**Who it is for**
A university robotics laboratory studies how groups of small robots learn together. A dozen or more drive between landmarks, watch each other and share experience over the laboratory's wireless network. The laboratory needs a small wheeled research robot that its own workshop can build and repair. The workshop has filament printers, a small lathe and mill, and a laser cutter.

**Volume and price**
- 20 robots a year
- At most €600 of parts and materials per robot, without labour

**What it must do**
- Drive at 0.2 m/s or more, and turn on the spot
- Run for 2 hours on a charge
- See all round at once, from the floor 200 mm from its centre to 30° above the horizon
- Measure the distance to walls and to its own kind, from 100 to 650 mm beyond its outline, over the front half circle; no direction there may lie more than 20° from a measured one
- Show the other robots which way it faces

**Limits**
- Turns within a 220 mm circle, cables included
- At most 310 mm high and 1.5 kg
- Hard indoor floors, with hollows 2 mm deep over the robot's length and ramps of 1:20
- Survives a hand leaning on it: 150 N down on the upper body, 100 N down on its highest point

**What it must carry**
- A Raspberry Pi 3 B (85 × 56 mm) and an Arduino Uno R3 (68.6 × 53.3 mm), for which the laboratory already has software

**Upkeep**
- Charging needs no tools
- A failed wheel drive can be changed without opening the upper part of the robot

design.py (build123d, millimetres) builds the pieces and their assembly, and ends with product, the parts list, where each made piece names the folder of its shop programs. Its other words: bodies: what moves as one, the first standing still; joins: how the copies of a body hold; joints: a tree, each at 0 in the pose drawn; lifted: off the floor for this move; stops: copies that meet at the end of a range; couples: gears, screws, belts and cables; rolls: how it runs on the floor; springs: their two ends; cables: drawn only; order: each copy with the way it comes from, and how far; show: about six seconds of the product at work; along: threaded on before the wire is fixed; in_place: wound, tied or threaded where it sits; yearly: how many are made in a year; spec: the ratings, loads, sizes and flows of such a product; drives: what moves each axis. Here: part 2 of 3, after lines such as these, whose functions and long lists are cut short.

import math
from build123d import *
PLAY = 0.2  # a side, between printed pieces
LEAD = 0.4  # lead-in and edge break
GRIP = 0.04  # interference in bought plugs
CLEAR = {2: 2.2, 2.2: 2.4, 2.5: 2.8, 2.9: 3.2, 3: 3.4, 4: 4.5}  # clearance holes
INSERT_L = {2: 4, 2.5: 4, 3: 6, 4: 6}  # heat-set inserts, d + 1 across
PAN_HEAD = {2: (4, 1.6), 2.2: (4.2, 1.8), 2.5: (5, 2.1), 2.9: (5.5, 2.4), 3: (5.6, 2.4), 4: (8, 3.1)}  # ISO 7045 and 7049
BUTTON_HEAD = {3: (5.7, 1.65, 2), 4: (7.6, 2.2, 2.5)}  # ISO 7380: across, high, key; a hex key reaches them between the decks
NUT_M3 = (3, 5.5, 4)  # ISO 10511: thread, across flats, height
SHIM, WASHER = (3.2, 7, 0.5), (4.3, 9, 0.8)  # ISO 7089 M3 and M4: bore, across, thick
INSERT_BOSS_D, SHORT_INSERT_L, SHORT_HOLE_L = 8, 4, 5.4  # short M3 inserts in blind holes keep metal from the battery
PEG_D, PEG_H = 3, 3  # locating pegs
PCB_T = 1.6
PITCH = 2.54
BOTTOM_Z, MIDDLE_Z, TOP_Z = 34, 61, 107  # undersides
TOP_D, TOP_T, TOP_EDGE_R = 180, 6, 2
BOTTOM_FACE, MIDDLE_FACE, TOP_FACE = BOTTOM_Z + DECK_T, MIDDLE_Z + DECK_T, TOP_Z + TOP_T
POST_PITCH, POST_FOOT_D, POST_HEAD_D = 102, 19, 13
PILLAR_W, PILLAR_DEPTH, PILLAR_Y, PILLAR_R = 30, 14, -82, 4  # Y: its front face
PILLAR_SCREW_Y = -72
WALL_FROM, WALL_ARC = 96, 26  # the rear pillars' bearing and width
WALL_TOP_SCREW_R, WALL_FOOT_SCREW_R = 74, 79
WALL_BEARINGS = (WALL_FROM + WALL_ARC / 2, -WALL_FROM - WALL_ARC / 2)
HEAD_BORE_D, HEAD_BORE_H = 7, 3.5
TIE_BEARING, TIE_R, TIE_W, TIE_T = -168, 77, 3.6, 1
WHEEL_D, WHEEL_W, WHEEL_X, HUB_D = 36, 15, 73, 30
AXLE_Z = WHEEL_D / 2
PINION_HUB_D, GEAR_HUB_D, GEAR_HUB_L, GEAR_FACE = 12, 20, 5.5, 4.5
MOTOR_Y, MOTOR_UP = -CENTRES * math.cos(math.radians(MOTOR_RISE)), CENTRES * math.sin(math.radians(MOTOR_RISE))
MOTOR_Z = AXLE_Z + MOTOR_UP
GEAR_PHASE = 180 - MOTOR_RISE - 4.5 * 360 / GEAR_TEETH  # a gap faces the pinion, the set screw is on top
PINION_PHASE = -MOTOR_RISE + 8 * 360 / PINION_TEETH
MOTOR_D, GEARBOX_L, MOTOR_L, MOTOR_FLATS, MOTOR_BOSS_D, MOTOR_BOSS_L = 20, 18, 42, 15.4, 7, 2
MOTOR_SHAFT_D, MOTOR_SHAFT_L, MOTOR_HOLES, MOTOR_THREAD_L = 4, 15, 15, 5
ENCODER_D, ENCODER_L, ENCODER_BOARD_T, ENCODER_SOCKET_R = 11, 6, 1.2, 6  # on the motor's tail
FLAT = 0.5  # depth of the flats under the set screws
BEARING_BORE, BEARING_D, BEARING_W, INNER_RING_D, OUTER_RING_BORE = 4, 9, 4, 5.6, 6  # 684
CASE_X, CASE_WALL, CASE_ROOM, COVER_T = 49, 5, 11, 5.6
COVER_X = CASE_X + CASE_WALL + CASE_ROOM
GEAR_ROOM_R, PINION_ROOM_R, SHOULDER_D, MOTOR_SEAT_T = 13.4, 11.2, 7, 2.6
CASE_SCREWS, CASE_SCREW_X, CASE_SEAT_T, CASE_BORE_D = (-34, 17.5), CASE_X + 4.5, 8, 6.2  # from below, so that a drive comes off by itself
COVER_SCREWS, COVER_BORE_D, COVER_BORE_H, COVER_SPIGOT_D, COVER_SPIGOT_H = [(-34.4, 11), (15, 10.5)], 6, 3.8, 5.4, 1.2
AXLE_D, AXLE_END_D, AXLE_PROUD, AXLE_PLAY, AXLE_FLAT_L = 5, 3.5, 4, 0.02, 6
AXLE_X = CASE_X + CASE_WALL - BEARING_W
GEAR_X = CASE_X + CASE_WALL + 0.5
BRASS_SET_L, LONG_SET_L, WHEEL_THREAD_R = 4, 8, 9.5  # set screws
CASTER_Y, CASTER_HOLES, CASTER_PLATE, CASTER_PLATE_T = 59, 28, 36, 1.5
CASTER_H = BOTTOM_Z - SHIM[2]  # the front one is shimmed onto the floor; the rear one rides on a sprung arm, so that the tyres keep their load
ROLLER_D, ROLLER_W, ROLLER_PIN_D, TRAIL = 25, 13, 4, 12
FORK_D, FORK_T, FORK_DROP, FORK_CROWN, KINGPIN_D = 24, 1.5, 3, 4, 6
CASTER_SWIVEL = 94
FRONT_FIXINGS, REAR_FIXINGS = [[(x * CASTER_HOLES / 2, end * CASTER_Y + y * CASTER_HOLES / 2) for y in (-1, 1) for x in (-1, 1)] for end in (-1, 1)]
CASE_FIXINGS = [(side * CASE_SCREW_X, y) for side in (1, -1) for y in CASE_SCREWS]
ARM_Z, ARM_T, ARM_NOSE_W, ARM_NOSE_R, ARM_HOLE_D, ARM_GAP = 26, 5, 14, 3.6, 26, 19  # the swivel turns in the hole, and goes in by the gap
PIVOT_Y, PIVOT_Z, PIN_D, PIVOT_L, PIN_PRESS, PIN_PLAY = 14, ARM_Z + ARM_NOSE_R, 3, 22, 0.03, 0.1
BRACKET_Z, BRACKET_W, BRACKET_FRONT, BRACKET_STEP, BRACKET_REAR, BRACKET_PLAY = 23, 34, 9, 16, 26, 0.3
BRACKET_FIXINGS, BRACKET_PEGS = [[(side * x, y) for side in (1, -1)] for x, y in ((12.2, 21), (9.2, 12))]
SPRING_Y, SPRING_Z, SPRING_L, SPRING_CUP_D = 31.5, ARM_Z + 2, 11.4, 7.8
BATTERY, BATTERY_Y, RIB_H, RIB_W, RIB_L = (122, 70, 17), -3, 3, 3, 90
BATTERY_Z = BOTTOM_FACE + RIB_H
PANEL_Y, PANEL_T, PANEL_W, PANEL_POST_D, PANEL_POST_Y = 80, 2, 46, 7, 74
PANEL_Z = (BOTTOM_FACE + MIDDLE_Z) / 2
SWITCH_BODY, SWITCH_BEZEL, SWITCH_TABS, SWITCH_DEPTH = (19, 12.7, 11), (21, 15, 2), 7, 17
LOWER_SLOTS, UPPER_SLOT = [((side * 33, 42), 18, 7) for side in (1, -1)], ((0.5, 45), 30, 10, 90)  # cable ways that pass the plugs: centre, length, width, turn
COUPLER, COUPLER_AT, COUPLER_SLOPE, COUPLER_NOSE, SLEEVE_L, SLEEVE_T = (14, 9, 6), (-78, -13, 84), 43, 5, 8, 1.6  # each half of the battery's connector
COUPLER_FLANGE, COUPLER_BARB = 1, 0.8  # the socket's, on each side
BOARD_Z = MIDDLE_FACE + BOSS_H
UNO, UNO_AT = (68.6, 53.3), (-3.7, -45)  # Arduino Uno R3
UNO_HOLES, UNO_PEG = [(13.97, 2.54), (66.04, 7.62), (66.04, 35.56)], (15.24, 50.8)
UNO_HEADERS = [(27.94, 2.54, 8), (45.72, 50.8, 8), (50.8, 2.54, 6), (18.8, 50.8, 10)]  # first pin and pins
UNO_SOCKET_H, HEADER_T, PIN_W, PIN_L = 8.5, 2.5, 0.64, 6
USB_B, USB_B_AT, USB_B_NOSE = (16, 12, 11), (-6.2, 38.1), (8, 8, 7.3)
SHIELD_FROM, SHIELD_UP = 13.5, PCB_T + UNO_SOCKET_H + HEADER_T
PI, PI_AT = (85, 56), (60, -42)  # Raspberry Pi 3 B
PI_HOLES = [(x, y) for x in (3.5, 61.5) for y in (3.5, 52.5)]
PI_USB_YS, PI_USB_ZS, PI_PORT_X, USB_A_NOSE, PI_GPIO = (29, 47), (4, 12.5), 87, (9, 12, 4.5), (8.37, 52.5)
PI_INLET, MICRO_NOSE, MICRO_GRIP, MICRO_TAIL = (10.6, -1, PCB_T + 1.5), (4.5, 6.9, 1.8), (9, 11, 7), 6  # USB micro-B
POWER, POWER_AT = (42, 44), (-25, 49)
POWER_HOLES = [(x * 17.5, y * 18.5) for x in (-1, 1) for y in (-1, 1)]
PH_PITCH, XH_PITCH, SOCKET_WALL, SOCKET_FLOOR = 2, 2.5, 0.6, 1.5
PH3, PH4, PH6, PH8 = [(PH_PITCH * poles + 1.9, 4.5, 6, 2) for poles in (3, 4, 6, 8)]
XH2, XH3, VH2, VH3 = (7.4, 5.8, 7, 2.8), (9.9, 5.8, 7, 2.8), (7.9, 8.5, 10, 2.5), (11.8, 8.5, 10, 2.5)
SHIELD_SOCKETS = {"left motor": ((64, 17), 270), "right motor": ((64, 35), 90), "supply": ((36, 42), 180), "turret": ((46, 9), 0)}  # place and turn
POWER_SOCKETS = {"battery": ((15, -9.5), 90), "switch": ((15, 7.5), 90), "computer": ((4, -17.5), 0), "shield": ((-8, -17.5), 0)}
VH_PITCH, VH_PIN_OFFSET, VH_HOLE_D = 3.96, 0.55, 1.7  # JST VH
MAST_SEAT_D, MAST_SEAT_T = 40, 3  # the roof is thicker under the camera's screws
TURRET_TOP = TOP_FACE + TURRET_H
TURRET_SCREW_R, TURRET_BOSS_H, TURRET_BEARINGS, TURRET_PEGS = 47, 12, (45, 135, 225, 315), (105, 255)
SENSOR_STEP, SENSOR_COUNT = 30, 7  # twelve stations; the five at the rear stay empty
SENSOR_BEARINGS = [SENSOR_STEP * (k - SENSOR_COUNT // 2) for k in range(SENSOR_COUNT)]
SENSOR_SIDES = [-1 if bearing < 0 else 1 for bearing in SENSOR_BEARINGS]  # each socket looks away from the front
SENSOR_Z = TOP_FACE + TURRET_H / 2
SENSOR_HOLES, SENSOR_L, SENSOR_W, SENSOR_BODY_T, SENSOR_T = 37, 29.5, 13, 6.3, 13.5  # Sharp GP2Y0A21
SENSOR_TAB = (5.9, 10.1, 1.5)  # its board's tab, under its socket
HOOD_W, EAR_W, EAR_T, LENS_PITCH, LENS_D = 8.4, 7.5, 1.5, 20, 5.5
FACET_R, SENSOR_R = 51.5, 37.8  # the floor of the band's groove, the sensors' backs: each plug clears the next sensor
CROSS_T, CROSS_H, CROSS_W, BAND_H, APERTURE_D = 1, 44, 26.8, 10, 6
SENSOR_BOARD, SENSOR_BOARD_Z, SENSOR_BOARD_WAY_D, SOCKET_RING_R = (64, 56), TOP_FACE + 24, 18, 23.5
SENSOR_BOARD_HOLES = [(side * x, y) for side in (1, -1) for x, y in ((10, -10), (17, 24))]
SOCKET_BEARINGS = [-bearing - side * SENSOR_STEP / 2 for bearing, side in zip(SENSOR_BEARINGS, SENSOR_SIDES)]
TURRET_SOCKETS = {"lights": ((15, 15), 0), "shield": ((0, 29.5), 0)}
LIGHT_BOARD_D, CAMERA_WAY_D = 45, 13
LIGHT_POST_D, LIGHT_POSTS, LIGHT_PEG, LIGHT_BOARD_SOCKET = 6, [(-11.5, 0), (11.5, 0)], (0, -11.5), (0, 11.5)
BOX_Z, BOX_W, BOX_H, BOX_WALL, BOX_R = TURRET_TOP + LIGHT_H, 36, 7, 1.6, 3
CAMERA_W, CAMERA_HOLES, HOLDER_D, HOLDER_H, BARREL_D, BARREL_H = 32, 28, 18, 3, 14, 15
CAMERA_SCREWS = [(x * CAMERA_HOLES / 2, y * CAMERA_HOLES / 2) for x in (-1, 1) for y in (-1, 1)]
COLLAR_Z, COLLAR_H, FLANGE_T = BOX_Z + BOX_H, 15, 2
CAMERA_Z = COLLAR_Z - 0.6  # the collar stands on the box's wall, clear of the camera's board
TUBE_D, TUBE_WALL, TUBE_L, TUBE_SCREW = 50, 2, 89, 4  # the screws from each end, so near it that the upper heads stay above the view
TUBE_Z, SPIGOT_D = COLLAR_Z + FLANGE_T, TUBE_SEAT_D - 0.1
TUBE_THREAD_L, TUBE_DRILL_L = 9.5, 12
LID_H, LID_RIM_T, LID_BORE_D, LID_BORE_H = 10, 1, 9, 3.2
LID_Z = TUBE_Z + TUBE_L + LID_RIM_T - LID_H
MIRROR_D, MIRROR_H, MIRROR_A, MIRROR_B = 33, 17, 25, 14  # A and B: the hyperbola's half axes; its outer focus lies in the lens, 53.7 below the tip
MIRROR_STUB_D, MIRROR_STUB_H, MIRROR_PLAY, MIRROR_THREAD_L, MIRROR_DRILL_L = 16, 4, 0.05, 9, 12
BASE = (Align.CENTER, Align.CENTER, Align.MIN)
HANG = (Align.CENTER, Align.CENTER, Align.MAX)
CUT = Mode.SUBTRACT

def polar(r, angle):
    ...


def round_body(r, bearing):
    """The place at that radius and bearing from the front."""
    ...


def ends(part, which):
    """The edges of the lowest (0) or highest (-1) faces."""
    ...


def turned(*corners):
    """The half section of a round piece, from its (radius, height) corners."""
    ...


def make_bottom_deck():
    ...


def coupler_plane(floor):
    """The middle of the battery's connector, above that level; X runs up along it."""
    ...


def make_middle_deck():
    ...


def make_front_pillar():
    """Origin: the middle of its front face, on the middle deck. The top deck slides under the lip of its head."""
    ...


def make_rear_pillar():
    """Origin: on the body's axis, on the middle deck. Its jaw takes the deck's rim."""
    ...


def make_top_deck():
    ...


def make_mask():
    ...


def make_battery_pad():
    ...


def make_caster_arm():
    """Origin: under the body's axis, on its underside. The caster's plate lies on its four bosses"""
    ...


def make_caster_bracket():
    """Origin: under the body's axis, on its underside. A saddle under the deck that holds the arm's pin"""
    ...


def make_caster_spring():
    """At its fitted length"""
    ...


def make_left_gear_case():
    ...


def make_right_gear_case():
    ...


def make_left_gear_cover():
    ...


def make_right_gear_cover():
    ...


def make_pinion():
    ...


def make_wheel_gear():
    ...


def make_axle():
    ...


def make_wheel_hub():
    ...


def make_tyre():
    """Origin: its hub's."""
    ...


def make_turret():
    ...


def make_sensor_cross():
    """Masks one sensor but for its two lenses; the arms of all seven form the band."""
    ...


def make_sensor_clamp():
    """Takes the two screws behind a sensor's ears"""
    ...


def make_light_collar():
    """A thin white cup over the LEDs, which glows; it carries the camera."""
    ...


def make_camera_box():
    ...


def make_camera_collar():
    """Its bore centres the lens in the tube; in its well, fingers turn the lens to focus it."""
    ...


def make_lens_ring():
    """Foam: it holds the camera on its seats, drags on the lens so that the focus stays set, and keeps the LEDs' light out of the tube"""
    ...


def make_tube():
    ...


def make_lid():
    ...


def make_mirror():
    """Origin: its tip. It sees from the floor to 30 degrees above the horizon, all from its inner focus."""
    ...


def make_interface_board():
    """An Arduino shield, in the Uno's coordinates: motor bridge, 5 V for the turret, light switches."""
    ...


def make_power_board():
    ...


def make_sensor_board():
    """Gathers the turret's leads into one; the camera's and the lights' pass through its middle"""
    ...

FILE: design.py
def make_light_board():
    with BuildPart() as board:
        with BuildSketch():
            Circle(LIGHT_BOARD_D / 2)
            Circle(CAMERA_WAY_D / 2, mode=CUT)
            with Locations(*LIGHT_POSTS):
                Circle(CLEAR[2.5] / 2, mode=CUT)
            with Locations(LIGHT_PEG):
                Circle(PEG_D / 2 + PLAY, mode=CUT)
        extrude(amount=PCB_T)
    return board.part


# ================================================================ bought units
SIDEWAYS = Rot(0, 90, 0) * Rot(0, 0, 90)  # a socket that opens toward +X
MOTOR_SOCKET = Pos(ENCODER_SOCKET_R, 0, -MOTOR_L - ENCODER_BOARD_T - PH6[1] / 2) * SIDEWAYS
SENSOR_SOCKET = Pos(SENSOR_W / 2 + SENSOR_TAB[0] - PH3[2], 0, SENSOR_TAB[2] + PH3[1] / 2) * SIDEWAYS


def make_gearmotor():
    """Origin: the middle of the gearbox's face; the shaft is toward +Z. The socket on its encoder's board takes all six wires."""
    with BuildPart() as motor:
        Cylinder(MOTOR_D / 2, GEARBOX_L, align=HANG)
        Cylinder(MOTOR_BOSS_D / 2, MOTOR_BOSS_L, align=BASE)
        with BuildSketch():
            Circle(MOTOR_D / 2 - 0.1)
            Rectangle(MOTOR_D, MOTOR_FLATS, mode=Mode.INTERSECT)
        extrude(amount=-MOTOR_L - ENCODER_BOARD_T)
        with Locations((0, 0, -MOTOR_L)):
            Cylinder(ENCODER_D / 2, ENCODER_L, align=HANG)
            Box(ENCODER_SOCKET_R + PH6[2], MOTOR_FLATS, ENCODER_BOARD_T, align=(Align.MIN, Align.CENTER, Align.MAX))
        with Locations(MOTOR_SOCKET):
            add(make_socket(PH6))
        with GridLocations(MOTOR_HOLES, 0, 2, 1):
            Hole(1.25, MOTOR_THREAD_L)
        with Locations((0, 0, MOTOR_BOSS_L)):
            Hole(MOTOR_SHAFT_D / 2 + 0.02, 10)
    return motor.part


def make_gearmotor_shaft():
    with BuildPart() as shaft:
        with Locations((0, 0, MOTOR_SHAFT_L)):
            Cylinder(MOTOR_SHAFT_D / 2 - 0.01, MOTOR_SHAFT_L + 7.95, align=HANG)
        chamfer(ends(shaft, -1), LEAD)
        with Locations((MOTOR_SHAFT_D / 2 - FLAT, 0, 2 * MOTOR_BOSS_L)):
            Box(FLAT, MOTOR_SHAFT_D, MOTOR_SHAFT_L, align=(Align.MIN, Align.CENTER, Align.MIN), mode=CUT)
    return shaft.part


def make_ring(bore, d, height):
    with BuildPart() as ring:
        Cylinder(d / 2, height, align=BASE)
        Hole(bore / 2)
    return ring.part


def make_caster_plate():
    """Origin: the swivel's axis, on the mounting face."""
    with BuildPart() as plate:
        with BuildSketch():
            RectangleRounded(CASTER_PLATE, CASTER_PLATE, 4)
            with GridLocations(CASTER_HOLES, CASTER_HOLES, 2, 2):
                Circle(CLEAR[3] / 2, mode=CUT)
        extrude(amount=-CASTER_PLATE_T)
        Cylinder(FORK_D / 2 - 1, FORK_DROP - 0.05, align=HANG)
        Cylinder(KINGPIN_D / 2, FORK_DROP + FORK_CROWN + 0.1, align=HANG)
        with Locations((0, 0, -FORK_DROP - FORK_CROWN - 0.05)):
            Cylinder(KINGPIN_D / 2 + 1.5, 1, align=HANG)
    return plate.part


def make_caster_fork():
    """It trails toward +Y."""
    pin, crown = ROLLER_D / 2 - CASTER_H, -FORK_DROP - FORK_CROWN
    with BuildPart() as fork:
        with Locations((0, 0, -FORK_DROP)):
            Cylinder(FORK_D / 2, FORK_CROWN, align=HANG)
        for side in (1, -1):
            with BuildSketch(Plane.YZ.offset(side * (ROLLER_W / 2 + PLAY))):
                Polygon((-8, crown + 1), (-8, crown - 3), (TRAIL - 3, pin - 4), (TRAIL + 5, pin + 1), (8, crown + 1), align=None)
                with Locations((TRAIL, pin)):
                    Circle(5.5)
            extrude(amount=side * FORK_T)
        with Locations(Pos(0, TRAIL, pin) * Rot(0, 90, 0)):
            Cylinder(ROLLER_PIN_D / 2, ROLLER_W + 2 * FORK_T + 2)
        Hole(KINGPIN_D / 2 + 0.05, -crown)
    return fork.part


def make_caster_roller():
    with BuildPart() as roller:
        Cylinder(ROLLER_D / 2, ROLLER_W)
        fillet(roller.edges().filter_by(GeomType.CIRCLE), 2.5)
        Hole(ROLLER_PIN_D / 2 + 0.05)
    return roller.part


def make_battery():
    with BuildPart() as pack:
        with BuildSketch():
            RectangleRounded(*BATTERY[:2], 3)
        extrude(amount=BATTERY[2])
        fillet(ends(pack, 0) + ends(pack, -1), 2)
    return pack.part


def make_switch():
    with BuildPart() as switch:
        Box(*SWITCH_BEZEL, align=BASE)
        Box(*SWITCH_BODY, align=HANG)
        with GridLocations(SWITCH_TABS, 0, 2, 1):
            Box(0.8, 4.8, SWITCH_DEPTH, align=HANG)
        with BuildSketch(Plane.XZ):
            Polygon((-8.3, 2), (8.3, 2), (8.3, 5.1), (0, 3.1), (-8.3, 3.1), align=None)
        extrude(amount=5, both=True)
        with BuildSketch(Plane.XZ):  # its catches
            with Locations((0, -PANEL_T)):
                Trapezoid(SWITCH_BODY[0] + 1.2, 4, 80, rotation=180, align=(Align.CENTER, Align.MIN))
        extrude(amount=3, both=True)
    return switch.part


def make_coupler_socket():
    """Origin: its mouth; it lies toward +X. Its flange takes the plug's push, two sprung barbs behind the sleeve its pull."""
    onward, side, catch = (Align.MIN, Align.CENTER, Align.CENTER), COUPLER[1] / 2, COUPLER_FLANGE + SLEEVE_L + PLAY
    with BuildPart() as half:
        Box(*COUPLER, align=onward)
        Box(COUPLER_FLANGE, COUPLER[1] + 2 * COUPLER_FLANGE, COUPLER[2], align=onward)
        with BuildSketch():
            Polygon((catch, -side - COUPLER_BARB), (COUPLER[0], -side), (COUPLER[0], side), (catch, side + COUPLER_BARB), align=None)
        extrude(amount=COUPLER[2] / 4, both=True)
        Box(COUPLER_NOSE, COUPLER[1] - 2 - GRIP, COUPLER[2] - 2, align=onward, mode=CUT)
    return half.part


def make_coupler_plug():
    with BuildPart() as half:
        Box(COUPLER[0] - 4, *COUPLER[1:], align=(Align.MAX, Align.CENTER, Align.CENTER))
        chamfer(half.edges().filter_by(Axis.X), 1)
        Box(COUPLER_NOSE, COUPLER[1] - 2, COUPLER[2] - 2, align=(Align.MIN, Align.CENTER, Align.CENTER))
    return half.part


def header_pins(count):
    return GridLocations(PITCH, 0, count, 1, align=(Align.MIN, Align.CENTER))


def make_uno():
    corner = (Align.MIN, Align.CENTER, Align.MIN)
    with BuildPart() as uno:
        Box(*UNO, PCB_T, align=Align.MIN)
        with Locations(*UNO_HOLES, UNO_PEG):
            Hole(1.6)
        with Locations((0, 0, PCB_T)):
            with Locations((-1.8, 9.8)):  # barrel jack
                Box(13, 9, 11, align=corner)
            with Locations((46, 16.5)):  # ATmega328P
                Box(35, 9, 7, align=BASE)
            with Locations((18, 9.5), (25, 9.5)):
                Cylinder(3.15, 5.8, align=BASE)
            with Locations((19, 26)):  # crystal
                Box(11, 4.5, 3.5, align=BASE)
            for x, y, count in UNO_HEADERS:
                with Locations((x - PITCH / 2, y)):
                    Box(count * PITCH, PITCH, UNO_SOCKET_H, align=corner)
                with Locations((x, y, UNO_SOCKET_H)), header_pins(count):
                    Box(PIN_W, PIN_W - GRIP, PIN_L + 0.5, align=HANG, mode=CUT)
    return uno.part


def make_usb_socket():
    """USB type B, on the Uno. Origin: its mouth; it lies toward +X."""
    with BuildPart() as socket:
        Box(*USB_B, align=(Align.MIN, Align.CENTER, Align.CENTER))
        fillet(socket.edges().filter_by(Axis.X), 0.6)
        Box(*USB_B_NOSE, align=(Align.MIN, Align.CENTER, Align.CENTER), mode=CUT)
    return socket.part


def make_usb_plug(nose, grip, tail):
    """Origin: the socket's mouth; its nose is toward +X. grip: length, width and height of the moulding."""
    back = (Align.MAX, Align.CENTER, Align.CENTER)
    with BuildPart() as plug:
        with Locations((-1, 0)):
            Box(*grip, align=back)
        fillet(plug.edges().filter_by(Axis.X), 2.5)
        for x, w, h in ((0, grip[1], grip[2]), (tail, 6, 6)):
            with BuildSketch(Plane.YZ.offset(-1 - grip[0] - x)):
                RectangleRounded(w, h, 2.5)
        loft()
        with Locations((nose[0], 0)):
            Box(nose[0] + 1, nose[1] + GRIP, nose[2], align=back)
    return plug.part


USB_B_GRIP, USB_A_GRIP, USB_TAIL = (15, 13, 11), (14, 15, 7.5), 5


def micro_outline(grip=0):
    """The nose of a USB micro-B plug across X: its two cut corners let it in one way only."""
    with BuildSketch(Plane.YZ) as nose:
        Rectangle(MICRO_NOSE[1] + grip, MICRO_NOSE[2])
        chamfer(nose.vertices().group_by(Axis.Y)[-1], 0.7)
    return nose.sketch


def make_pi():
    corner = (Align.MAX, Align.CENTER, Align.MIN)
    with BuildPart() as pi:
        with BuildSketch():
            RectangleRounded(*PI, 3, align=Align.MIN)
            with Locations(*PI_HOLES):
                Circle(1.35, mode=CUT)
        extrude(amount=PCB_T)
        with Locations((0, 0, PCB_T)):
            with Locations((PI_PORT_X, 10.25)):  # Ethernet
                Box(21, 16, 13.5, align=corner)
            with Locations(*[(PI_PORT_X, y) for y in PI_USB_YS]):
                Box(17, 14.5, 16, align=corner)
            with Locations(*[(PI_PORT_X, y, z) for y in PI_USB_YS for z in PI_USB_ZS]):
                Box(*USB_A_NOSE, align=(Align.MAX, Align.CENTER, Align.CENTER), mode=CUT)
            # micro USB, HDMI, sound, processor, network chip, camera and display sockets
            for x, y, *size in ((10.6, 2, 8, 6, 3), (32, 4.5, 15, 11.5, 6.5), (53.5, 5, 7, 14, 6), (27, 31, 14, 14, 1.5), (57, 33, 9, 9, 1), (45, 11.5, 4, 22, 5.5), (3.5, 28, 4, 22, 5.5)):
                with Locations((x, y)):
                    Box(*size, align=BASE)
            with Locations((PI_GPIO[0] + 9.5 * PITCH, PI_GPIO[1])):
                Box(20 * PITCH, 2 * PITCH, HEADER_T, align=BASE)
                with GridLocations(PITCH, PITCH, 20, 2):
                    Box(PIN_W, PIN_W, HEADER_T + PIN_L, align=BASE)
        extrude(micro_outline().moved(Pos(*PI_INLET) * Rot(0, 0, 90)), MICRO_NOSE[0], dir=(0, 1, 0), mode=CUT)
    return pi.part


def make_supply_plug():
    """An angled USB micro-B plug. Origin: the socket's mouth; its nose is toward +X, and its lead leaves toward -Y."""
    with BuildPart() as plug:
        with Locations((-1, 0)):
            Box(*MICRO_GRIP, align=(Align.MAX, Align.CENTER, Align.CENTER))
        fillet(plug.edges().filter_by(Axis.Y), 2)
        with Locations(Pos(-1 - MICRO_GRIP[0] / 2, -MICRO_GRIP[1] / 2) * Rot(90, 0, 0)):
            Cone(3, 2.2, MICRO_TAIL, align=BASE)
        extrude(micro_outline(GRIP).moved(Pos(-1, 0)), MICRO_NOSE[0] + 1, dir=(1, 0, 0))
    return plug.part


def make_header(count):
    """Origin: its first pin, on the shield's underside."""
    with BuildPart() as header:
        with Locations((-PITCH / 2, 0)):
            Box(count * PITCH, PITCH, HEADER_T, align=(Align.MIN, Align.CENTER, Align.MAX))
        with header_pins(count):
            Box(PIN_W, PIN_W, HEADER_T + PIN_L, align=HANG)
    return header.part


def socket_room(size, grip=0):
    """A JST socket's cavity with the slot that keys the plug, which fills it."""
    with BuildSketch(Plane.XY.offset(SOCKET_FLOOR)) as room:
        Rectangle(size[0] - 2 * SOCKET_WALL + grip, size[1] - 2 * SOCKET_WALL)
        Rectangle(size[0] / 3, size[1] / 2, align=(Align.CENTER, Align.MAX))
    return room.sketch


def make_socket(size):
    with BuildPart() as socket:
        Box(*size[:3], align=BASE)
        extrude(socket_room(size), size[2], mode=CUT)
    return socket.part


def make_plug(size):
    """Origin: its socket's."""
    with BuildPart() as plug:
        extrude(socket_room(size, GRIP), size[2] - SOCKET_FLOOR)
        with Locations((0, 0, size[2])):
            Box(*size[:2], size[3], align=BASE)
    return plug.part


def make_sensor():
    """Origin: the middle of its back; it looks along +Z, with its length along Y."""
    with BuildPart() as sensor:
        with BuildSketch():
            SlotOverall(SENSOR_HOLES + EAR_W, EAR_W, rotation=90)
            with GridLocations(0, SENSOR_HOLES, 1, 2):
                Circle(CLEAR[2.9] / 2, mode=CUT)
        extrude(amount=EAR_T)
        Box(SENSOR_W, SENSOR_L, SENSOR_BODY_T, align=BASE)
        Box(HOOD_W, SENSOR_L, SENSOR_T, align=BASE)
        with Locations((0, 0, SENSOR_T)), GridLocations(0, LENS_PITCH, 1, 2):
            Hole(LENS_D / 2, 0.6)
        with Locations((SENSOR_W / 2, 0)):
            Box(*SENSOR_TAB, align=(Align.MIN, Align.CENTER, Align.MIN))
        with Locations(SENSOR_SOCKET):
            add(make_socket(PH3))
    return sensor.part


def make_camera():
    """Origin: the middle of its board's upper face."""
    with BuildPart() as camera:
        with BuildSketch():
            RectangleRounded(CAMERA_W, CAMERA_W, 1.5)
            with Locations(*CAMERA_SCREWS):
                Circle(CLEAR[2] / 2, mode=CUT)
        extrude(amount=-PCB_T)
        Cylinder(HOLDER_D / 2, HOLDER_H, align=BASE)
        Cylinder(BARREL_D / 2, BARREL_H, align=BASE)  # M12 x 0.5 lens
        with Locations((0, 0, BARREL_H)):
            CounterSinkHole(3, 5, 1.5, 120)
        with Locations(Pos(0, 0, -PCB_T) * Rot(180, 0, 0)):
            add(make_socket(PH4))
    return camera.part


USB_D, CAMERA_LEAD_D, SUPPLY_LEAD_D, CORE_D, TWO_CORE_D, FOUR_CORE_D = 3, 2.4, 2.8, 0.8, 1.8, 2.2


def make_cable_tie():
    """Round the top deck's rim and the camera's lead. X runs outward from the body's axis."""
    rim, over = TOP_D / 2, TOP_T + CAMERA_LEAD_D + PLAY
    inside = [(TIE_R, 0), (rim, 0), (rim, over), (rim - CAMERA_LEAD_D - 1, over), (TIE_R + 4, TOP_T), (TIE_R, TOP_T)]
    with BuildPart() as tie:
        with BuildSketch(Plane.XZ):
            Polygon(*inside, align=None)
            offset(amount=TIE_T)
            Polygon(*inside, align=None, mode=CUT)
        extrude(amount=TIE_W / 2, both=True)
        with Locations((TIE_R + 6, 0, -TIE_T / 2)):
            Box(5, TIE_W + 2, 4, align=HANG)
    return tie.part


# ================================================================ standard parts
def make_pan_screw(d, length, tapping=False):
    head_d, head_h = PAN_HEAD[d]
    tip_r, tip_h = (0.1 * d, 0.8 * d) if tapping else (0.38 * d, 0.12 * d)
    with BuildPart() as screw:
        revolve(turned((0, -length), (tip_r, -length), (d / 2, tip_h - length), (d / 2, 0), (head_d / 2, 0), (head_d / 2, head_h), (0, head_h)), Axis.Z)
        fillet(ends(screw, -1), 0.5 * head_h)
        with Locations((0, 0, head_h)), PolarLocations(0, 2, 0, 180):
            Box(0.5 * head_d, 0.12 * head_d, 0.6 * head_h, align=HANG, mode=CUT)
    return screw.part


def make_button_screw(d, length):
    head_d, head_h, key = BUTTON_HEAD[d]
    with BuildPart() as screw:
        with BuildSketch(Plane.XZ):
            with BuildLine():
                rim, crown = (head_d / 2, 0.15 * head_h), (0.2 * head_d, head_h)
                Polyline(crown, (0, head_h), (0, -length), (0.38 * d, -length), (d / 2, 0.12 * d - length), (d / 2, 0), (head_d / 2, 0), rim)
                RadiusArc(rim, crown, -0.55 * head_d)
            make_face()
        revolve(axis=Axis.Z)
        with BuildSketch(Plane.XY.offset(head_h)):
            RegularPolygon(key / 2 - 0.02, 6, major_radius=False)
        extrude(amount=-0.65 * head_h, mode=CUT)
    return screw.part


def make_set_screw(length):
    with BuildPart() as screw:
        Cylinder(1.5, length, align=HANG)
        chamfer(ends(screw, 0), 0.35)
        with BuildSketch():
            RegularPolygon(0.75, 6, major_radius=False)
        extrude(amount=-1.5, mode=CUT)
    return screw.part


def make_pin(d, length):
    with BuildPart() as pin:
        Cylinder(d / 2, length, align=BASE)
        chamfer(pin.edges().filter_by(GeomType.CIRCLE), 0.3)
    return pin.part


def make_nut(d, flats, height):
    with BuildPart() as nut:
        with BuildSketch():
            RegularPolygon(flats / 2, 6, major_radius=False)
            Circle(d / 2, mode=CUT)
        extrude(amount=height)
    return nut.part


def make_insert(d, length):
    with BuildPart() as insert:
        Cylinder((d + 1) / 2, length, align=HANG)
        Hole(d / 2)
    return insert.part


# ================================================================ places
SIDES = (1, -1)  # left, right
DOWN = Rot(180, 0, 0)


def across(side, x, y, z, phase=0):
    """On an axis across the robot: Z outward, X turned up by phase from the rear."""
    return Plane((side * x, y, z), x_dir=(0, *polar(1, phase)), z_dir=(side, 0, 0)).location


def upright(side, x, y=0, z=AXLE_Z):
    """The same, with Y upward."""
    return across(side, x, y, z, 0 if side > 0 else 180)


def station(bearing, r):
    """At a sensor: Z outward, Y upward."""
    return Rot(0, 0, bearing) * Pos(0, -r, SENSOR_Z) * Rot(90, 0, 0)


def set_screw(place, along, shaft_d, length):
    return place * Pos(shaft_d / 2 - FLAT + length, 0, along) * Rot(0, 90, 0)


def sockets(board, group):
    return {name: board * Pos(*at, PCB_T) * Rot(0, 0, turn) for name, (at, turn) in group.items()}


UNO_PLACE, PI_PLACE = [Pos(*at, BOARD_Z) * Rot(0, 0, 90) for at in (UNO_AT, PI_AT)]
SHIELD_PLACE, POWER_PLACE = UNO_PLACE * Pos(0, 0, SHIELD_UP), Pos(*POWER_AT, BOARD_Z)
SENSOR_BOARD_PLACE = Pos(0, 0, SENSOR_BOARD_Z) * Rot(0, 180, 0)
ON_SHIELD, ON_POWER, ON_TURRET = sockets(SHIELD_PLACE, SHIELD_SOCKETS), sockets(POWER_PLACE, POWER_SOCKETS), sockets(SENSOR_BOARD_PLACE, TURRET_SOCKETS)
SENSORS = [station(b, SENSOR_R) * Rot(0, 0, 90 - 90 * side) for b, side in zip(SENSOR_BEARINGS, SENSOR_SIDES)]
MOTORS = [across(side, CASE_X, MOTOR_Y, MOTOR_Z) for side in SIDES]
PH_PLACES = [SENSOR_BOARD_PLACE * Pos(*round_body(SOCKET_RING_R, b), PCB_T) * Rot(0, 0, b) for b in SOCKET_BEARINGS] + [Pos(*LIGHT_BOARD_SOCKET, TURRET_TOP) * DOWN]
PH6_PLACES, PH8_PLACES = [ON_SHIELD["left motor"], ON_SHIELD["right motor"]], [ON_SHIELD["turret"], ON_TURRET["shield"]]
XH3_PLACES = [ON_POWER["shield"], ON_SHIELD["supply"], ON_TURRET["lights"]]
CAMERA_PLUG = Pos(0, 0, CAMERA_Z - PCB_T) * DOWN
USB_B_PLACE = UNO_PLACE * Pos(*USB_B_AT, PCB_T + USB_B[2] / 2)
USB_A_PLACES = [PI_PLACE * Pos(PI_PORT_X, y, PCB_T + PI_USB_ZS[1]) * Rot(0, 0, 180) for y in PI_USB_YS]
INLET_PLACE = PI_PLACE * Pos(*PI_INLET) * Rot(0, 0, 90)
COUPLER_PLACE = coupler_plane(0).location
SWITCH_PLACE = Pos(0, PANEL_Y, PANEL_Z) * Rot(-90, 0, 0)
CASTERS = [Pos(0, end * CASTER_Y, CASTER_H) for end in (-1, 1)]
FORKS = [CASTERS[0] * Rot(0, 0, CASTER_SWIVEL), CASTERS[1]]
ROLLERS = [fork * Pos(0, TRAIL, ROLLER_D / 2 - CASTER_H) * Rot(0, 90, 0) for fork in FORKS]
POSTS = [(x * POST_PITCH / 2, y * POST_PITCH / 2) for x in (-1, 1) for y in (-1, 1)]
PILLAR_FEET = [(0, PILLAR_SCREW_Y), *[round_body(WALL_FOOT_SCREW_R, b) for b in WALL_BEARINGS]]
PILLAR_HEADS = [round_body(WALL_TOP_SCREW_R, b) for b in WALL_BEARINGS]
TURRET_FIXINGS = [round_body(TURRET_SCREW_R, b) for b in TURRET_BEARINGS]
TUBE_SCREWS = [across(side, TUBE_D / 2, 0, TUBE_Z + z) for z in (TUBE_SCREW, TUBE_L - TUBE_SCREW) for side in SIDES]

if __name__ == "__main__":
    gearmotor, motor_shaft, pinion, wheel_gear, axle = make_gearmotor(), make_gearmotor_shaft(), make_pinion(), make_wheel_gear(), make_axle()
    hub, tyre, rear_pillar, sensor, cross, clamp = make_wheel_hub(), make_tyre(), make_rear_pillar(), make_sensor(), make_sensor_cross(), make_sensor_clamp()
    inner_ring, outer_ring = make_ring(BEARING_BORE, INNER_RING_D, BEARING_W), make_ring(OUTER_RING_BORE, BEARING_D, BEARING_W)
    plate, fork, roller, shim, nut = make_caster_plate(), make_caster_fork(), make_caster_roller(), make_ring(*SHIM), make_nut(*NUT_M3)
    washer = make_ring(*WASHER)
    insert, short_insert = {d: make_insert(d, length) for d, length in INSERT_L.items()}, make_insert(3, SHORT_INSERT_L)
    pan = {size: make_pan_screw(*size) for size in ((2, 20), (2.5, 6), (2.5, 20), (3, 6), (3, 8), (3, 10), (3, 12), (4, 10))}
    tapping = {size: make_pan_screw(*size, tapping=True) for size in ((2.2, 6.5), (2.9, 8), (2.9, 9.5), (2.9, 22))}
    button = {size: make_button_screw(*size) for size in ((3, 12), (4, 10))}
    grub = {length: make_set_screw(length) for length in (BRASS_SET_L, LONG_SET_L)}
    socket, plug = [{size: make(size) for size in (PH3, PH4, PH6, PH8, XH2, XH3, VH2, VH3)} for make in (make_socket, make_plug)]
    header = {count: make_header(count) for count in (6, 8, 10)}
    usb_a = make_usb_plug(USB_A_NOSE, USB_A_GRIP, USB_TAIL)
    pinions = [across(s, GEAR_X, MOTOR_Y, MOTOR_Z, PINION_PHASE) for s in SIDES]
    gears, wheels = [[across(s, x, 0, AXLE_Z, GEAR_PHASE) for s in SIDES] for x in (GEAR_X, WHEEL_X)]
    bearings = [upright(s, x) for s in SIDES for x in (AXLE_X, COVER_X)]
    assembly = Compound(children=[
        Pos(0, 0, BOTTOM_Z) * make_bottom_deck(),  # Bottom deck-1
        Pos(0, 0, MIDDLE_Z) * make_middle_deck(),  # Middle deck-1
        Pos(0, 0, TOP_Z) * make_top_deck(),  # Top deck-1

        Pos(0, PILLAR_Y, MIDDLE_FACE) * make_front_pillar(),  # Front pillar-1
        *[Pos(0, 0, MIDDLE_FACE) * Rot(0, 0, b - 90 - WALL_ARC / 2) * rear_pillar for b in WALL_BEARINGS],  # Rear pillar
        Pos(0, 0, TOP_FACE) * make_mask(),  # Deck mask-1
        Pos(0, 0, TOP_Z) * Rot(0, 0, TIE_BEARING - 90) * make_cable_tie(),  # Cable tie-1
        *[Pos(*p, MIDDLE_Z) * insert[4] for p in POSTS],  # Post insert
        *[Pos(*p, MIDDLE_FACE) * washer for p in POSTS],  # Post washer
        *[Pos(*p, MIDDLE_FACE + WASHER[2]) * button[4, 10] for p in POSTS],  # Post screw
        *[Pos(*p, MIDDLE_FACE) * DOWN * insert[3] for p in PILLAR_FEET],  # Pillar insert
        *[Pos(*p, TOP_Z) * insert[3] for p in PILLAR_HEADS],  # Pillar insert
        *[Pos(*p, MIDDLE_Z) * DOWN * pan[3, 8] for p in PILLAR_FEET],  # Pillar screw
        *[Pos(*p, TOP_FACE - HEAD_BORE_H) * pan[3, 8] for p in PILLAR_HEADS],  # Pillar screw
        upright(1, CASE_X) * make_left_gear_case(),  # Left gear case-1
        upright(-1, CASE_X) * make_right_gear_case(),  # Right gear case-1
        upright(1, COVER_X) * make_left_gear_cover(),  # Left gear cover-1
        upright(-1, COVER_X) * make_right_gear_cover(),  # Right gear cover-1
        *[Pos(*p, BOTTOM_Z) * DOWN * short_insert for p in CASE_FIXINGS],  # Case insert
        *[Pos(*p, BOTTOM_Z - CASE_SEAT_T) * DOWN * pan[3, 12] for p in CASE_FIXINGS],  # Case screw
        *[upright(s, COVER_X + COVER_T - COVER_BORE_H, y, AXLE_Z + z) * tapping[2.9, 9.5] for s in SIDES for y, z in COVER_SCREWS],  # Cover screw
        *[place * gearmotor for place in MOTORS],  # Gearmotor
        *[across(s, CASE_X, MOTOR_Y, MOTOR_Z, PINION_PHASE) * motor_shaft for s in SIDES],  # Gearmotor shaft
        *[place * MOTOR_SOCKET * plug[PH6] for place in MOTORS],  # Motor plug
        *[upright(s, CASE_X + MOTOR_SEAT_T, MOTOR_Y + way * MOTOR_HOLES / 2, MOTOR_Z) * pan[2.5, 6] for s in SIDES for way in (-1, 1)],  # Motor screw
        *[place * pinion for place in pinions],  # Pinion
        *[place * wheel_gear for place in gears],  # Wheel gear
        *[across(s, AXLE_X, 0, AXLE_Z, GEAR_PHASE) * axle for s in SIDES],  # Axle
        *[place * inner_ring for place in bearings],  # Bearing inner ring
        *[place * outer_ring for place in bearings],  # Bearing outer ring
        *[place * hub for place in wheels],  # Wheel hub
        *[place * tyre for place in wheels],  # Tyre
        *[set_screw(place, GEAR_HUB_L / 2, MOTOR_SHAFT_D, BRASS_SET_L) * grub[BRASS_SET_L] for place in pinions],  # Set screw
        *[set_screw(place, GEAR_HUB_L / 2, AXLE_D, LONG_SET_L) * grub[LONG_SET_L] for place in gears],  # Long set screw
        *[set_screw(place, WHEEL_W / 2, AXLE_END_D, LONG_SET_L) * grub[LONG_SET_L] for place in wheels],  # Long set screw
        *[place * plate for place in CASTERS],  # Caster plate
        *[place * fork for place in FORKS],  # Caster fork
        *[place * roller for place in ROLLERS],  # Caster roller
        *[Pos(*p, CASTER_H) * shim for p in FRONT_FIXINGS],  # Caster shim
        *[Pos(*p, BOTTOM_FACE) * button[3, 12] for p in FRONT_FIXINGS],  # Caster screw
        *[Pos(*p, CASTER_H - CASTER_PLATE_T) * DOWN * nut for p in FRONT_FIXINGS],  # Caster nut
        *[Pos(*p, CASTER_H - CASTER_PLATE_T) * short_insert for p in REAR_FIXINGS],  # Caster insert
        *[Pos(*p, CASTER_H) * pan[3, 6] for p in REAR_FIXINGS],  # Rear caster screw
        Pos(0, 0, ARM_Z) * make_caster_arm(),  # Caster arm-1
        Pos(0, 0, BRACKET_Z) * make_caster_bracket(),  # Caster bracket-1
        across(1, -PIVOT_L / 2, PIVOT_Y, PIVOT_Z) * make_pin(PIN_D, PIVOT_L),  # Caster pin-1
        Pos(0, SPRING_Y, SPRING_Z) * make_caster_spring(),  # Caster spring-1
        *[Pos(*p, BOTTOM_Z) * DOWN * short_insert for p in BRACKET_FIXINGS],  # Bracket insert
        *[Pos(*p, BOTTOM_Z - CASE_SEAT_T) * DOWN * pan[3, 12] for p in BRACKET_FIXINGS],  # Bracket screw
        Pos(0, BATTERY_Y, BATTERY_Z) * make_battery(),  # Battery-1
        Pos(0, BATTERY_Y, BATTERY_Z + BATTERY[2]) * make_battery_pad(),  # Battery pad-1
        SWITCH_PLACE * make_switch(),  # Main switch-1
        COUPLER_PLACE * make_coupler_socket(),  # Battery socket-1
        COUPLER_PLACE * make_coupler_plug(),  # Battery plug-1
        UNO_PLACE * make_uno(),  # Microcontroller board-1
        USB_B_PLACE * make_usb_socket(),  # USB socket-1
        PI_PLACE * make_pi(),  # Computer-1
        SHIELD_PLACE * make_interface_board(),  # Interface board-1
        POWER_PLACE * make_power_board(),  # Power board-1
        *[UNO_PLACE * Pos(*p, PCB_T) * tapping[2.9, 8] for p in UNO_HOLES],  # Controller screw
        *[PI_PLACE * Pos(*p, PCB_T) * tapping[2.2, 6.5] for p in PI_HOLES],  # Board screw
        *[POWER_PLACE * Pos(*p, PCB_T) * tapping[2.2, 6.5] for p in POWER_HOLES],  # Board screw
        SENSOR_BOARD_PLACE * make_sensor_board(),  # Sensor board-1
        *[SENSOR_BOARD_PLACE * Pos(*p, PCB_T) * tapping[2.2, 6.5] for p in SENSOR_BOARD_HOLES],  # Board screw
        *[SHIELD_PLACE * Pos(x, y) * header[8] for x, y, count in UNO_HEADERS if count == 8],  # Eight-pin header
        *[SHIELD_PLACE * Pos(x, y) * header[6] for x, y, count in UNO_HEADERS if count == 6],  # Six-pin header
        *[SHIELD_PLACE * Pos(x, y) * header[10] for x, y, count in UNO_HEADERS if count == 10],  # Ten-pin header
        *[place * socket[PH3] for place in PH_PLACES],  # PH socket
        *[place * plug[PH3] for place in PH_PLACES],  # PH plug
        *[place * SENSOR_SOCKET * plug[PH3] for place in SENSORS],  # Sensor plug
        *[place * socket[PH6] for place in PH6_PLACES],  # Motor socket
        *[place * plug[PH6] for place in PH6_PLACES],  # Motor plug
        *[place * socket[PH8] for place in PH8_PLACES],  # Turret socket
        *[place * plug[PH8] for place in PH8_PLACES],  # Turret plug
        ON_POWER["computer"] * socket[XH2],  # XH socket-1
        ON_POWER["computer"] * plug[XH2],  # XH plug-1
        *[place * socket[XH3] for place in XH3_PLACES],  # Three-pole socket
        *[place * plug[XH3] for place in XH3_PLACES],  # Three-pole plug
        ON_POWER["battery"] * socket[VH2],  # VH socket-1
        ON_POWER["battery"] * plug[VH2],  # VH plug-1
        ON_POWER["switch"] * socket[VH3],  # Three-pole VH socket-1
        ON_POWER["switch"] * plug[VH3],  # Three-pole VH plug-1
        INLET_PLACE * make_supply_plug(),  # Computer supply plug-1
        USB_B_PLACE * make_usb_plug(USB_B_NOSE, USB_B_GRIP, USB_TAIL),  # USB B plug-1
        *[place * usb_a for place in USB_A_PLACES],  # USB A plug
        Pos(0, 0, TOP_FACE) * make_turret(),  # Turret-1
        *[Pos(*p, TOP_FACE) * DOWN * insert[3] for p in TURRET_FIXINGS],  # Turret insert
        *[Pos(*p, TOP_Z) * DOWN * pan[3, 10] for p in TURRET_FIXINGS],  # Turret screw
        *[place * sensor for place in SENSORS],  # Range sensor
        *[station(b, FACET_R) * cross for b in SENSOR_BEARINGS],  # Sensor cross
        *[station(b, SENSOR_R) * DOWN * clamp for b in SENSOR_BEARINGS],  # Sensor clamp
        *[station(b, FACET_R + CROSS_T) * Pos(0, way * SENSOR_HOLES / 2) * tapping[2.9, 22] for b in SENSOR_BEARINGS for way in (-1, 1)],  # Sensor screw
        Pos(0, 0, TURRET_TOP) * make_light_board(),  # Light board-1
        Pos(0, 0, TURRET_TOP) * make_light_collar(),  # Light collar-1
        *[Pos(*p, TURRET_TOP - MAST_SEAT_T) * DOWN * pan[2.5, 20] for p in LIGHT_POSTS],  # Box screw
        *[Pos(*p, BOX_Z) * DOWN * insert[2.5] for p in LIGHT_POSTS],  # Box insert
        *[Pos(*p, CAMERA_Z - PCB_T) * insert[2] for p in CAMERA_SCREWS],  # Camera insert
        Pos(0, 0, BOX_Z) * make_camera_box(),  # Camera box-1
        Pos(0, 0, CAMERA_Z) * make_camera(),  # Camera-1
        Pos(0, 0, CAMERA_Z + HOLDER_H) * make_lens_ring(),  # Lens ring-1
        CAMERA_PLUG * plug[PH4],  # Camera plug-1
        Pos(0, 0, COLLAR_Z) * make_camera_collar(),  # Camera collar-1
        *[Pos(*p, COLLAR_Z + COLLAR_H) * pan[2, 20] for p in CAMERA_SCREWS],  # Camera screw
        Pos(0, 0, TUBE_Z) * make_tube(),  # Tube-1
        Pos(0, 0, LID_Z) * make_lid(),  # Lid-1
        Pos(0, 0, LID_Z - MIRROR_H) * make_mirror(),  # Mirror-1
        Pos(0, 0, LID_Z + LID_H - LID_BORE_H) * pan[4, 10],  # Mirror screw-1
        *[place * pan[3, 10] for place in TUBE_SCREWS],  # Tube screw
    ])


# ================================================================ product
def copies(piece, *numbers):
    return [f"{piece}-{n}" for n in numbers]


def run(piece, first, last):
    return copies(piece, *range(first, last + 1))


def made(name, material, finish, **more):
    return {name: {"folder": name.lower().replace(" ", "_"), "material": material, "finish": finish, **more}}


def bought(name, what, finish, material, grams, **more):
    return {name: {"bought": what, "finish": finish, "material": material, "grams": grams, **more}}


def thread(d, pitch, start, end):
    return {"male": False, "d": d, "pitch": pitch, "from": list(start), "to": list(end)}


def tube_threads(height):
    return [thread(3, 0.5, (side * SPIGOT_D / 2, 0, height), (side * (SPIGOT_D / 2 - TUBE_THREAD_L), 0, height)) for side in SIDES]


def spot(place, *offset):
    return list((place * Pos(*offset)).position)


def heading(place, *way):
    return list(Vector(spot(place, *way)) - place.position)


def put(names, way=None, travel=30):
    return {"put": [names] if isinstance(names, str) else names, **({"from": list(way), "travel": travel} if way else {})}


def lead(d, finish, *points):
    return {"d": d, "finish": finish, "through": [["frame", list(at), list(way)] for at, way in points]}


def at_plug(place, size, way, aside=0):
    """Where a wire leaves (way 1) or enters (-1) a JST plug."""
    return spot(place, aside, 0, size[2] + size[3]), heading(place, 0, 0, way)


UP, UNDER, REAR, FRONT, LEFT, RIGHT = (0, 0, 1), (0, 0, -1), (0, 1, 0), (0, -1, 0), (1, 0, 0), (-1, 0, 0)
WHITE, BLACK, GREY = "#ecebe6 plastic", "#1b1b1d plastic", "#85878d plastic"
RED_WIRE, BLACK_WIRE, YELLOW_WIRE, GREEN_WIRE, BLUE_WIRE = "#c8201c plastic", "black rubber", "#d8c22a plastic", "#2f8f46 plastic", "#2b4fb0 plastic"
GEARMOTOR = "DC gear motor 20 mm, brushed, 6 V 1.8 W, 78:1, 150 rpm, 0.05 N m rated, 0.25 N m and 1.2 A stalled, 4 mm D shaft, with two-channel Hall encoder 5 V"
CASTER = "swivel castor 25 x 13, 33.5 high, plate 36 x 36"
CONTROLLER = "Arduino Uno R3, 5 V 50 mA"
WHEEL_RATED, WHEEL_PEAK, WHEEL_SPEED = 0.06, 0.29, 720  # N m and deg/s, after 78:1 and 30:24; 0.23 m/s
SHUTTLE = 400
TIED_Z = TOP_FACE + (CAMERA_LEAD_D + PLAY) / 2
BOARD_SOCKETS = {"Interface board-1": [*run("Motor socket", 1, 2), "Turret socket-1", "Three-pole socket-2"],
                 "Power board-1": ["VH socket-1", "Three-pole VH socket-1", "XH socket-1", "Three-pole socket-1"],
                 "Sensor board-1": [*run("PH socket", 1, SENSOR_COUNT), "Turret socket-2", "Three-pole socket-3"], "Light board-1": ["PH socket-8"]}


def drive_steps(k, name):
    """One wheel's gear case, built aside. A sleeve presses each bearing onto the axle by its inner ring; case and cover then slide over the outer rings."""
    side, n = SIDES[k], k + 1
    out, inward = (side, 0, 0), (-side, 0, 0)
    gear_top, pinion_top = (0, *polar(1, GEAR_PHASE)), (0, *polar(1, PINION_PHASE))
    rings = [[f"Bearing inner ring-{2 * k + j}", f"Bearing outer ring-{2 * k + j}"] for j in (1, 2)]
    return [{"group": f"{name} axle", "steps": [put(f"Axle-{n}"), put(f"Wheel gear-{n}", out, 45), put(f"Long set screw-{n}", gear_top, 12),
                                                put(rings[0], inward, 10), put(rings[1], out, 35)]},
            {"group": f"{name} drive", "steps": [
                put(f"{name.title()} gear case-1"),
                put([f"Gearmotor-{n}", f"Gearmotor shaft-{n}"], inward, 25), put(run("Motor screw", 2 * k + 1, 2 * k + 2), out, 25),
                put(f"Motor plug-{n}", REAR, 10),
                put(f"Pinion-{n}", out, 20), put(f"Set screw-{n}", pinion_top, 12), put(f"@{name} axle", out, 25),
                put(f"{name.title()} gear cover-1", out, 35), put(run("Cover screw", 2 * k + 1, 2 * k + 2), out, 15),
                put(f"Wheel hub-{n}", out, 25), put(f"Long set screw-{n + 2}", gear_top, 20), put(f"Tyre-{n}", out, 25)]}]


def sensor_steps(k):
    """A sensor is plugged in on the bench, then goes up into the turret and out into its window, before the one that its plug faces."""
    x, y = round_body(1, SENSOR_BEARINGS[k])
    out = (x, y, 0)
    return [{"group": f"sensor {k + 1}", "steps": [put(f"Range sensor-{k + 1}"), put(f"Sensor plug-{k + 1}", heading(SENSORS[k], 1, 0, 0), 10)]},
            {"put": [f"@sensor {k + 1}"], "path": [[-13 * x, -13 * y, 0], [0, 0, -55]]},
            {"put": [f"Sensor clamp-{k + 1}"], "path": [[-2 * x, -2 * y, 0], [0, 0, -55]]},
            put(f"Sensor cross-{k + 1}", out, 10), put(run("Sensor screw", 2 * k + 1, 2 * k + 2), out, 28)]


def sensor_cores(k):
    """From the sensor's plug into the pocket beside the next sensor's hood, down it, and in under that sensor to the sensor board."""
    side, plug = SENSOR_SIDES[k], SENSORS[k] * SENSOR_SOCKET
    beside, cores = station(SENSOR_BEARINGS[k] + side * SENSOR_STEP, 0), []
    for pin, colour in zip((-1, 0, 1), (YELLOW_WIRE, BLACK_WIRE, RED_WIRE)):  # signal, ground, 5 V
        rank = side * pin
        up, x = rank * PH_PITCH, -side * (6 + rank)
        cores.append(lead(CORE_D, colour, at_plug(plug, PH3, 1, pin * PH_PITCH), (spot(beside, -side * 7, up - 0.2, 44.6), heading(beside, side * 0.4, -0.2, 0.9)),
                          (spot(beside, x, up - 5, 48.3), UNDER), (spot(beside, x, -14.5, 48.1), UNDER), (spot(beside, x, -18.5, 44.2), heading(beside, 0, 0, -1)),
                          (spot(beside, x, -22, 36), heading(beside, 0, 0, -1)), at_plug(PH_PLACES[k], PH3, -1, pin * PH_PITCH)))
    return cores


def light_cores():
    """Down through the middle of the sensor board, and up into their socket on it."""
    return [lead(CORE_D, colour, at_plug(PH_PLACES[-1], PH3, 1, pin * PH_PITCH), ((pin - 2, 5.5, SENSOR_BOARD_Z), UNDER), ((pin - 2, 5.5, 126), UNDER),
                 ((pin - 8, 11 + 1.5 * pin, 118), (-1, 0.8, 0)), at_plug(ON_TURRET["lights"], XH3, -1, pin * XH_PITCH))
            for pin, colour in zip((-1, 0, 1), (RED_WIRE, GREEN_WIRE, BLUE_WIRE))]  # 5 V and the two returns


def turret_lead(pole):
    """Four of its eight cores, twisted. Its loop over the computer lets the top deck lie upside down beside the robot while the plug is seated."""
    pins, apart = 2 * pole * PH_PITCH, 1.7 * pole
    return lead(FOUR_CORE_D, GREY, at_plug(ON_TURRET["shield"], PH8, 1, pins), ((1 - apart, 18, 116), FRONT), ((4 - apart, 6, 104), UNDER), ((18, 6, 91 - apart), LEFT),
                ((39, 7, 94 - apart), LEFT), ((59 + apart, -18, 96), FRONT), ((32, -50, 98 + apart), RIGHT), ((-9, -30, 99 + apart), (-0.4, 1, 0.1)),
                ((-13, -11 + 2.5 * pole, 103.5 + apart), REAR), at_plug(ON_SHIELD["turret"], PH8, -1, pins))


def motor_lead(k, pole):
    """The encoder's four twisted cores (1) or the motor's two (-1): round the caster's bracket, up through both decks and over to the shield."""
    side, (slot_x, slot_y), pins = SIDES[k], LOWER_SLOTS[k][0], (1 if pole > 0 else -2) * PH_PITCH
    end, apart = at_plug(PH6_PLACES[k], PH6, -1, pins), 1.2 * side * pole
    top, down = Vector(side * 1.5, slot_y - apart, end[0][2]), Vector(end[0])
    return lead(FOUR_CORE_D if pole > 0 else TWO_CORE_D, GREY if pole > 0 else RED_WIRE, at_plug(MOTORS[k] * MOTOR_SOCKET, PH6, 1, pins),
                ((side * 15, 8, MOTOR_Z + apart), (side, 0.3, 0)), ((slot_x, 27, MOTOR_Z - 3.5 + apart), REAR), ((slot_x, top.Y, BOTTOM_FACE), UP),
                ((side * 19, top.Y, 51), (-side, 0, 0.1)), ((top.X, top.Y, MIDDLE_FACE), UP), (top, UP), ((top + down) / 2 + Vector(0, 0, 13.5 - apart), down - top), end)


def shield_wires(pole):
    """Plus is pin 1 and ground pin 3 at both ends."""
    pin = -pole * XH_PITCH
    return lead(1.5, RED_WIRE if pole > 0 else BLACK_WIRE, at_plug(ON_POWER["shield"], XH3, 1, pin), ((-47 - pole, 26 + pole, 93), (-1, -0.6, 0.3)),
                ((-51 - 1.5 * pole, 6, 101), (0.2, -1, 0.1)), at_plug(ON_SHIELD["supply"], XH3, -1, pin))


def computer_lead():
    """Two cores, into the computer's own fused inlet."""
    tail = spot(INLET_PLACE, -1 - MICRO_GRIP[0] / 2, -MICRO_GRIP[1] / 2 - MICRO_TAIL, 0)
    return lead(SUPPLY_LEAD_D, BLACK_WIRE, at_plug(ON_POWER["computer"], XH2, 1), ((-9, 25, 94), (1, -0.6, 0)), ((20, 17, 88), LEFT), ((55, 10, 85), (1, -0.8, -0.2)),
                (tail, FRONT))


def switch_wire(pole):
    """From a tag of the main switch up through the middle deck to an outer pole of its plug on the power board."""
    end, y = at_plug(ON_POWER["switch"], VH3, -1, pole * VH_PITCH), 48.5 + 1.5 * pole
    top, down = Vector(4, y, end[0][2]), Vector(end[0])
    crest = (top + down) / 2 + Vector(UP) * (down - top).length / 2
    return lead(1.8, RED_WIRE if pole > 0 else BLACK_WIRE, (spot(SWITCH_PLACE, pole * SWITCH_TABS / 2, 0, -SWITCH_DEPTH), FRONT), ((1.5 * pole, y, MIDDLE_Z + 1), UP),
                (top, UP), (crest, down - top), end)


def battery_wires(pole):
    """The pack's lead loops out over the right wheel to its connector, and runs on with half a twist to the power board, where plus is pin 2."""
    colour, wide = (RED_WIRE, 0) if pole > 0 else (BLACK_WIRE, 1)
    slope = heading(COUPLER_PLACE, 1, 0, 0)
    return [lead(2.2, colour, ((-BATTERY[0] / 2, -26 + 3 * wide, 53 + 2 * wide), RIGHT), ((-78, -23 + 3 * wide, 52 + 2 * wide), (-1, 0.4, 0)),
                 ((-89 - wide, -16 + 4 * wide, 64), (-0.1, 0.2, 1)), (spot(COUPLER_PLACE, 4 - COUPLER[0], -2 * pole, 0), slope)),
            lead(2.2, colour, (spot(COUPLER_PLACE, COUPLER[0], -2 * pole, 0), slope), ((-57 + 1.5 * pole, 4, 102), REAR), ((-50, 36, 99 + 2 * pole), (0.8, 1, -0.2)),
                 ((-23, 43 + 2 * pole, 95), (1, -0.2, -0.1)), at_plug(ON_POWER["battery"], VH2, -1, pole * VH_PITCH / 2))]


def usb_end(place, grip, way):
    return spot(place, -1 - grip[0] - USB_TAIL, 0, 0), heading(place, -way, 0, 0)


def at_rim(r, bearing, z, way, rise=0):
    """A point of a lead that runs round the body, to the left (1) or right (-1)."""
    return (*round_body(r, bearing), z), (*polar(way, bearing), rise)


product = {
    "name": "Swarm research robot with mirror camera",
    "yearly": 20,
    "pieces": {
        **made("Bottom deck", "ABS", WHITE), **made("Middle deck", "ABS", WHITE), **made("Top deck", "ABS", WHITE),
        **made("Front pillar", "ABS", WHITE), **made("Rear pillar", "ABS", WHITE), **made("Deck mask", "ABS", BLACK),
        **made("Left gear case", "ABS", WHITE), **made("Right gear case", "ABS", WHITE),
        **made("Left gear cover", "ABS", WHITE), **made("Right gear cover", "ABS", WHITE),
        **made("Pinion", "brass C360", "brass", threads=[thread(3, 0.5, (PINION_HUB_D / 2, 0, GEAR_HUB_L / 2), (0, 0, GEAR_HUB_L / 2))]),
        **made("Wheel gear", "acetal (POM)", WHITE, threads=[thread(3, 0.5, (GEAR_HUB_D / 2, 0, GEAR_HUB_L / 2), (0, 0, GEAR_HUB_L / 2))]),
        **made("Axle", "stainless steel 303", "stainless steel"),  # cold-drawn bar, yield at least 400 MPa
        **made("Caster arm", "ABS", WHITE), **made("Caster bracket", "ABS", WHITE), **made("Caster spring", "spring steel", "steel"),
        **made("Wheel hub", "PVC", GREY, threads=[thread(3, 0.5, (WHEEL_THREAD_R, 0, WHEEL_W / 2), (0, 0, WHEEL_W / 2))]),
        **made("Tyre", "rubber NR", "#6c6e74 plastic"), **made("Battery pad", "foam", BLACK), **made("Lens ring", "foam", BLACK),
        **made("Turret", "ABS", WHITE), **made("Sensor cross", "ABS", BLACK), **made("Sensor clamp", "ABS", WHITE),
        **made("Light collar", "ABS", "#dcf7e4 plastic"),
        **made("Camera box", "ABS", BLACK),
        **made("Camera collar", "acetal (POM)", BLACK, threads=tube_threads(FLANGE_T + TUBE_SCREW)),
        **made("Tube", "acrylic", "clear"),
        **made("Lid", "acetal (POM)", BLACK, threads=tube_threads(LID_H - LID_RIM_T - TUBE_SCREW)),
        **made("Mirror", "aluminium 6061-T6", "chrome", threads=[thread(4, 0.7, (0, 0, MIRROR_H + MIRROR_STUB_H), (0, 0, MIRROR_H + MIRROR_STUB_H - MIRROR_THREAD_L))]),
        **made("Interface board", "FR4", "#9a7440 plastic"), **made("Power board", "FR4", "#1d6b3a plastic"), **made("Light board", "FR4", WHITE),
        **made("Sensor board", "FR4", "#1d6b3a plastic"),
        **bought("Gearmotor", GEARMOTOR, "zinc steel", "steel", 45,
                 threads=[thread(2.5, 0.45, (x, 0, 0), (x, 0, -MOTOR_THREAD_L)) for x in (-MOTOR_HOLES / 2, MOTOR_HOLES / 2)]),
        **bought("Gearmotor shaft", GEARMOTOR, "stainless steel", "steel", 3),
        **bought("Caster plate", CASTER, "blackened steel", "steel", 12), **bought("Caster fork", CASTER, "blackened steel", "steel", 10),
        **bought("Caster roller", CASTER, BLACK, "PA6", 6),
        **bought("Battery", "lithium-ion battery pack 7.4 V 3.4 Ah, 122 x 70 x 17, with protection circuit, balancer and thermistor", "#2a2a2e plastic", "ABS", 180),
        **bought("Battery socket", "wire-to-wire connector, 2 poles, 10 A, keyed, snap-in panel socket", WHITE, "PA6", 1.5),
        **bought("Battery plug", "wire-to-wire connector, 2 poles, 10 A, keyed, plug", WHITE, "PA6", 1.5),
        **bought("Microcontroller board", CONTROLLER, "#24508f plastic", "FR4", 22), **bought("USB socket", CONTROLLER, "nickel", "steel", 3),
        **bought("Computer", "Raspberry Pi 3 B with Wi-Fi and memory card, 5 V 4 W", "#23402e plastic", "FR4", 45),
        **bought("Range sensor", "Sharp GP2Y0A21YK0F infrared distance sensor, 100 to 800 mm, 5 V 30 mA", BLACK, "ABS", 3.6),
        **bought("Camera", "USB camera module 640 x 480, chip at least 4.8 mm high, board 32 x 32, M12 lens 8 mm F8, 5 V 120 mA", BLACK, "FR4", 12),
        **bought("Six-pin header", "pin header 1 x 6, pitch 2.54", BLACK, "PBT-GF30", 0.4),
        **bought("Eight-pin header", "pin header 1 x 8, pitch 2.54", BLACK, "PBT-GF30", 0.5),
        **bought("Ten-pin header", "pin header 1 x 10, pitch 2.54", BLACK, "PBT-GF30", 0.7),
        **bought("PH socket", "JST PH socket B3B-PH-K, 2 A", WHITE, "PA6", 0.2), **bought("PH plug", "JST PH plug PHR-3, 2 A", WHITE, "PA6", 0.2),
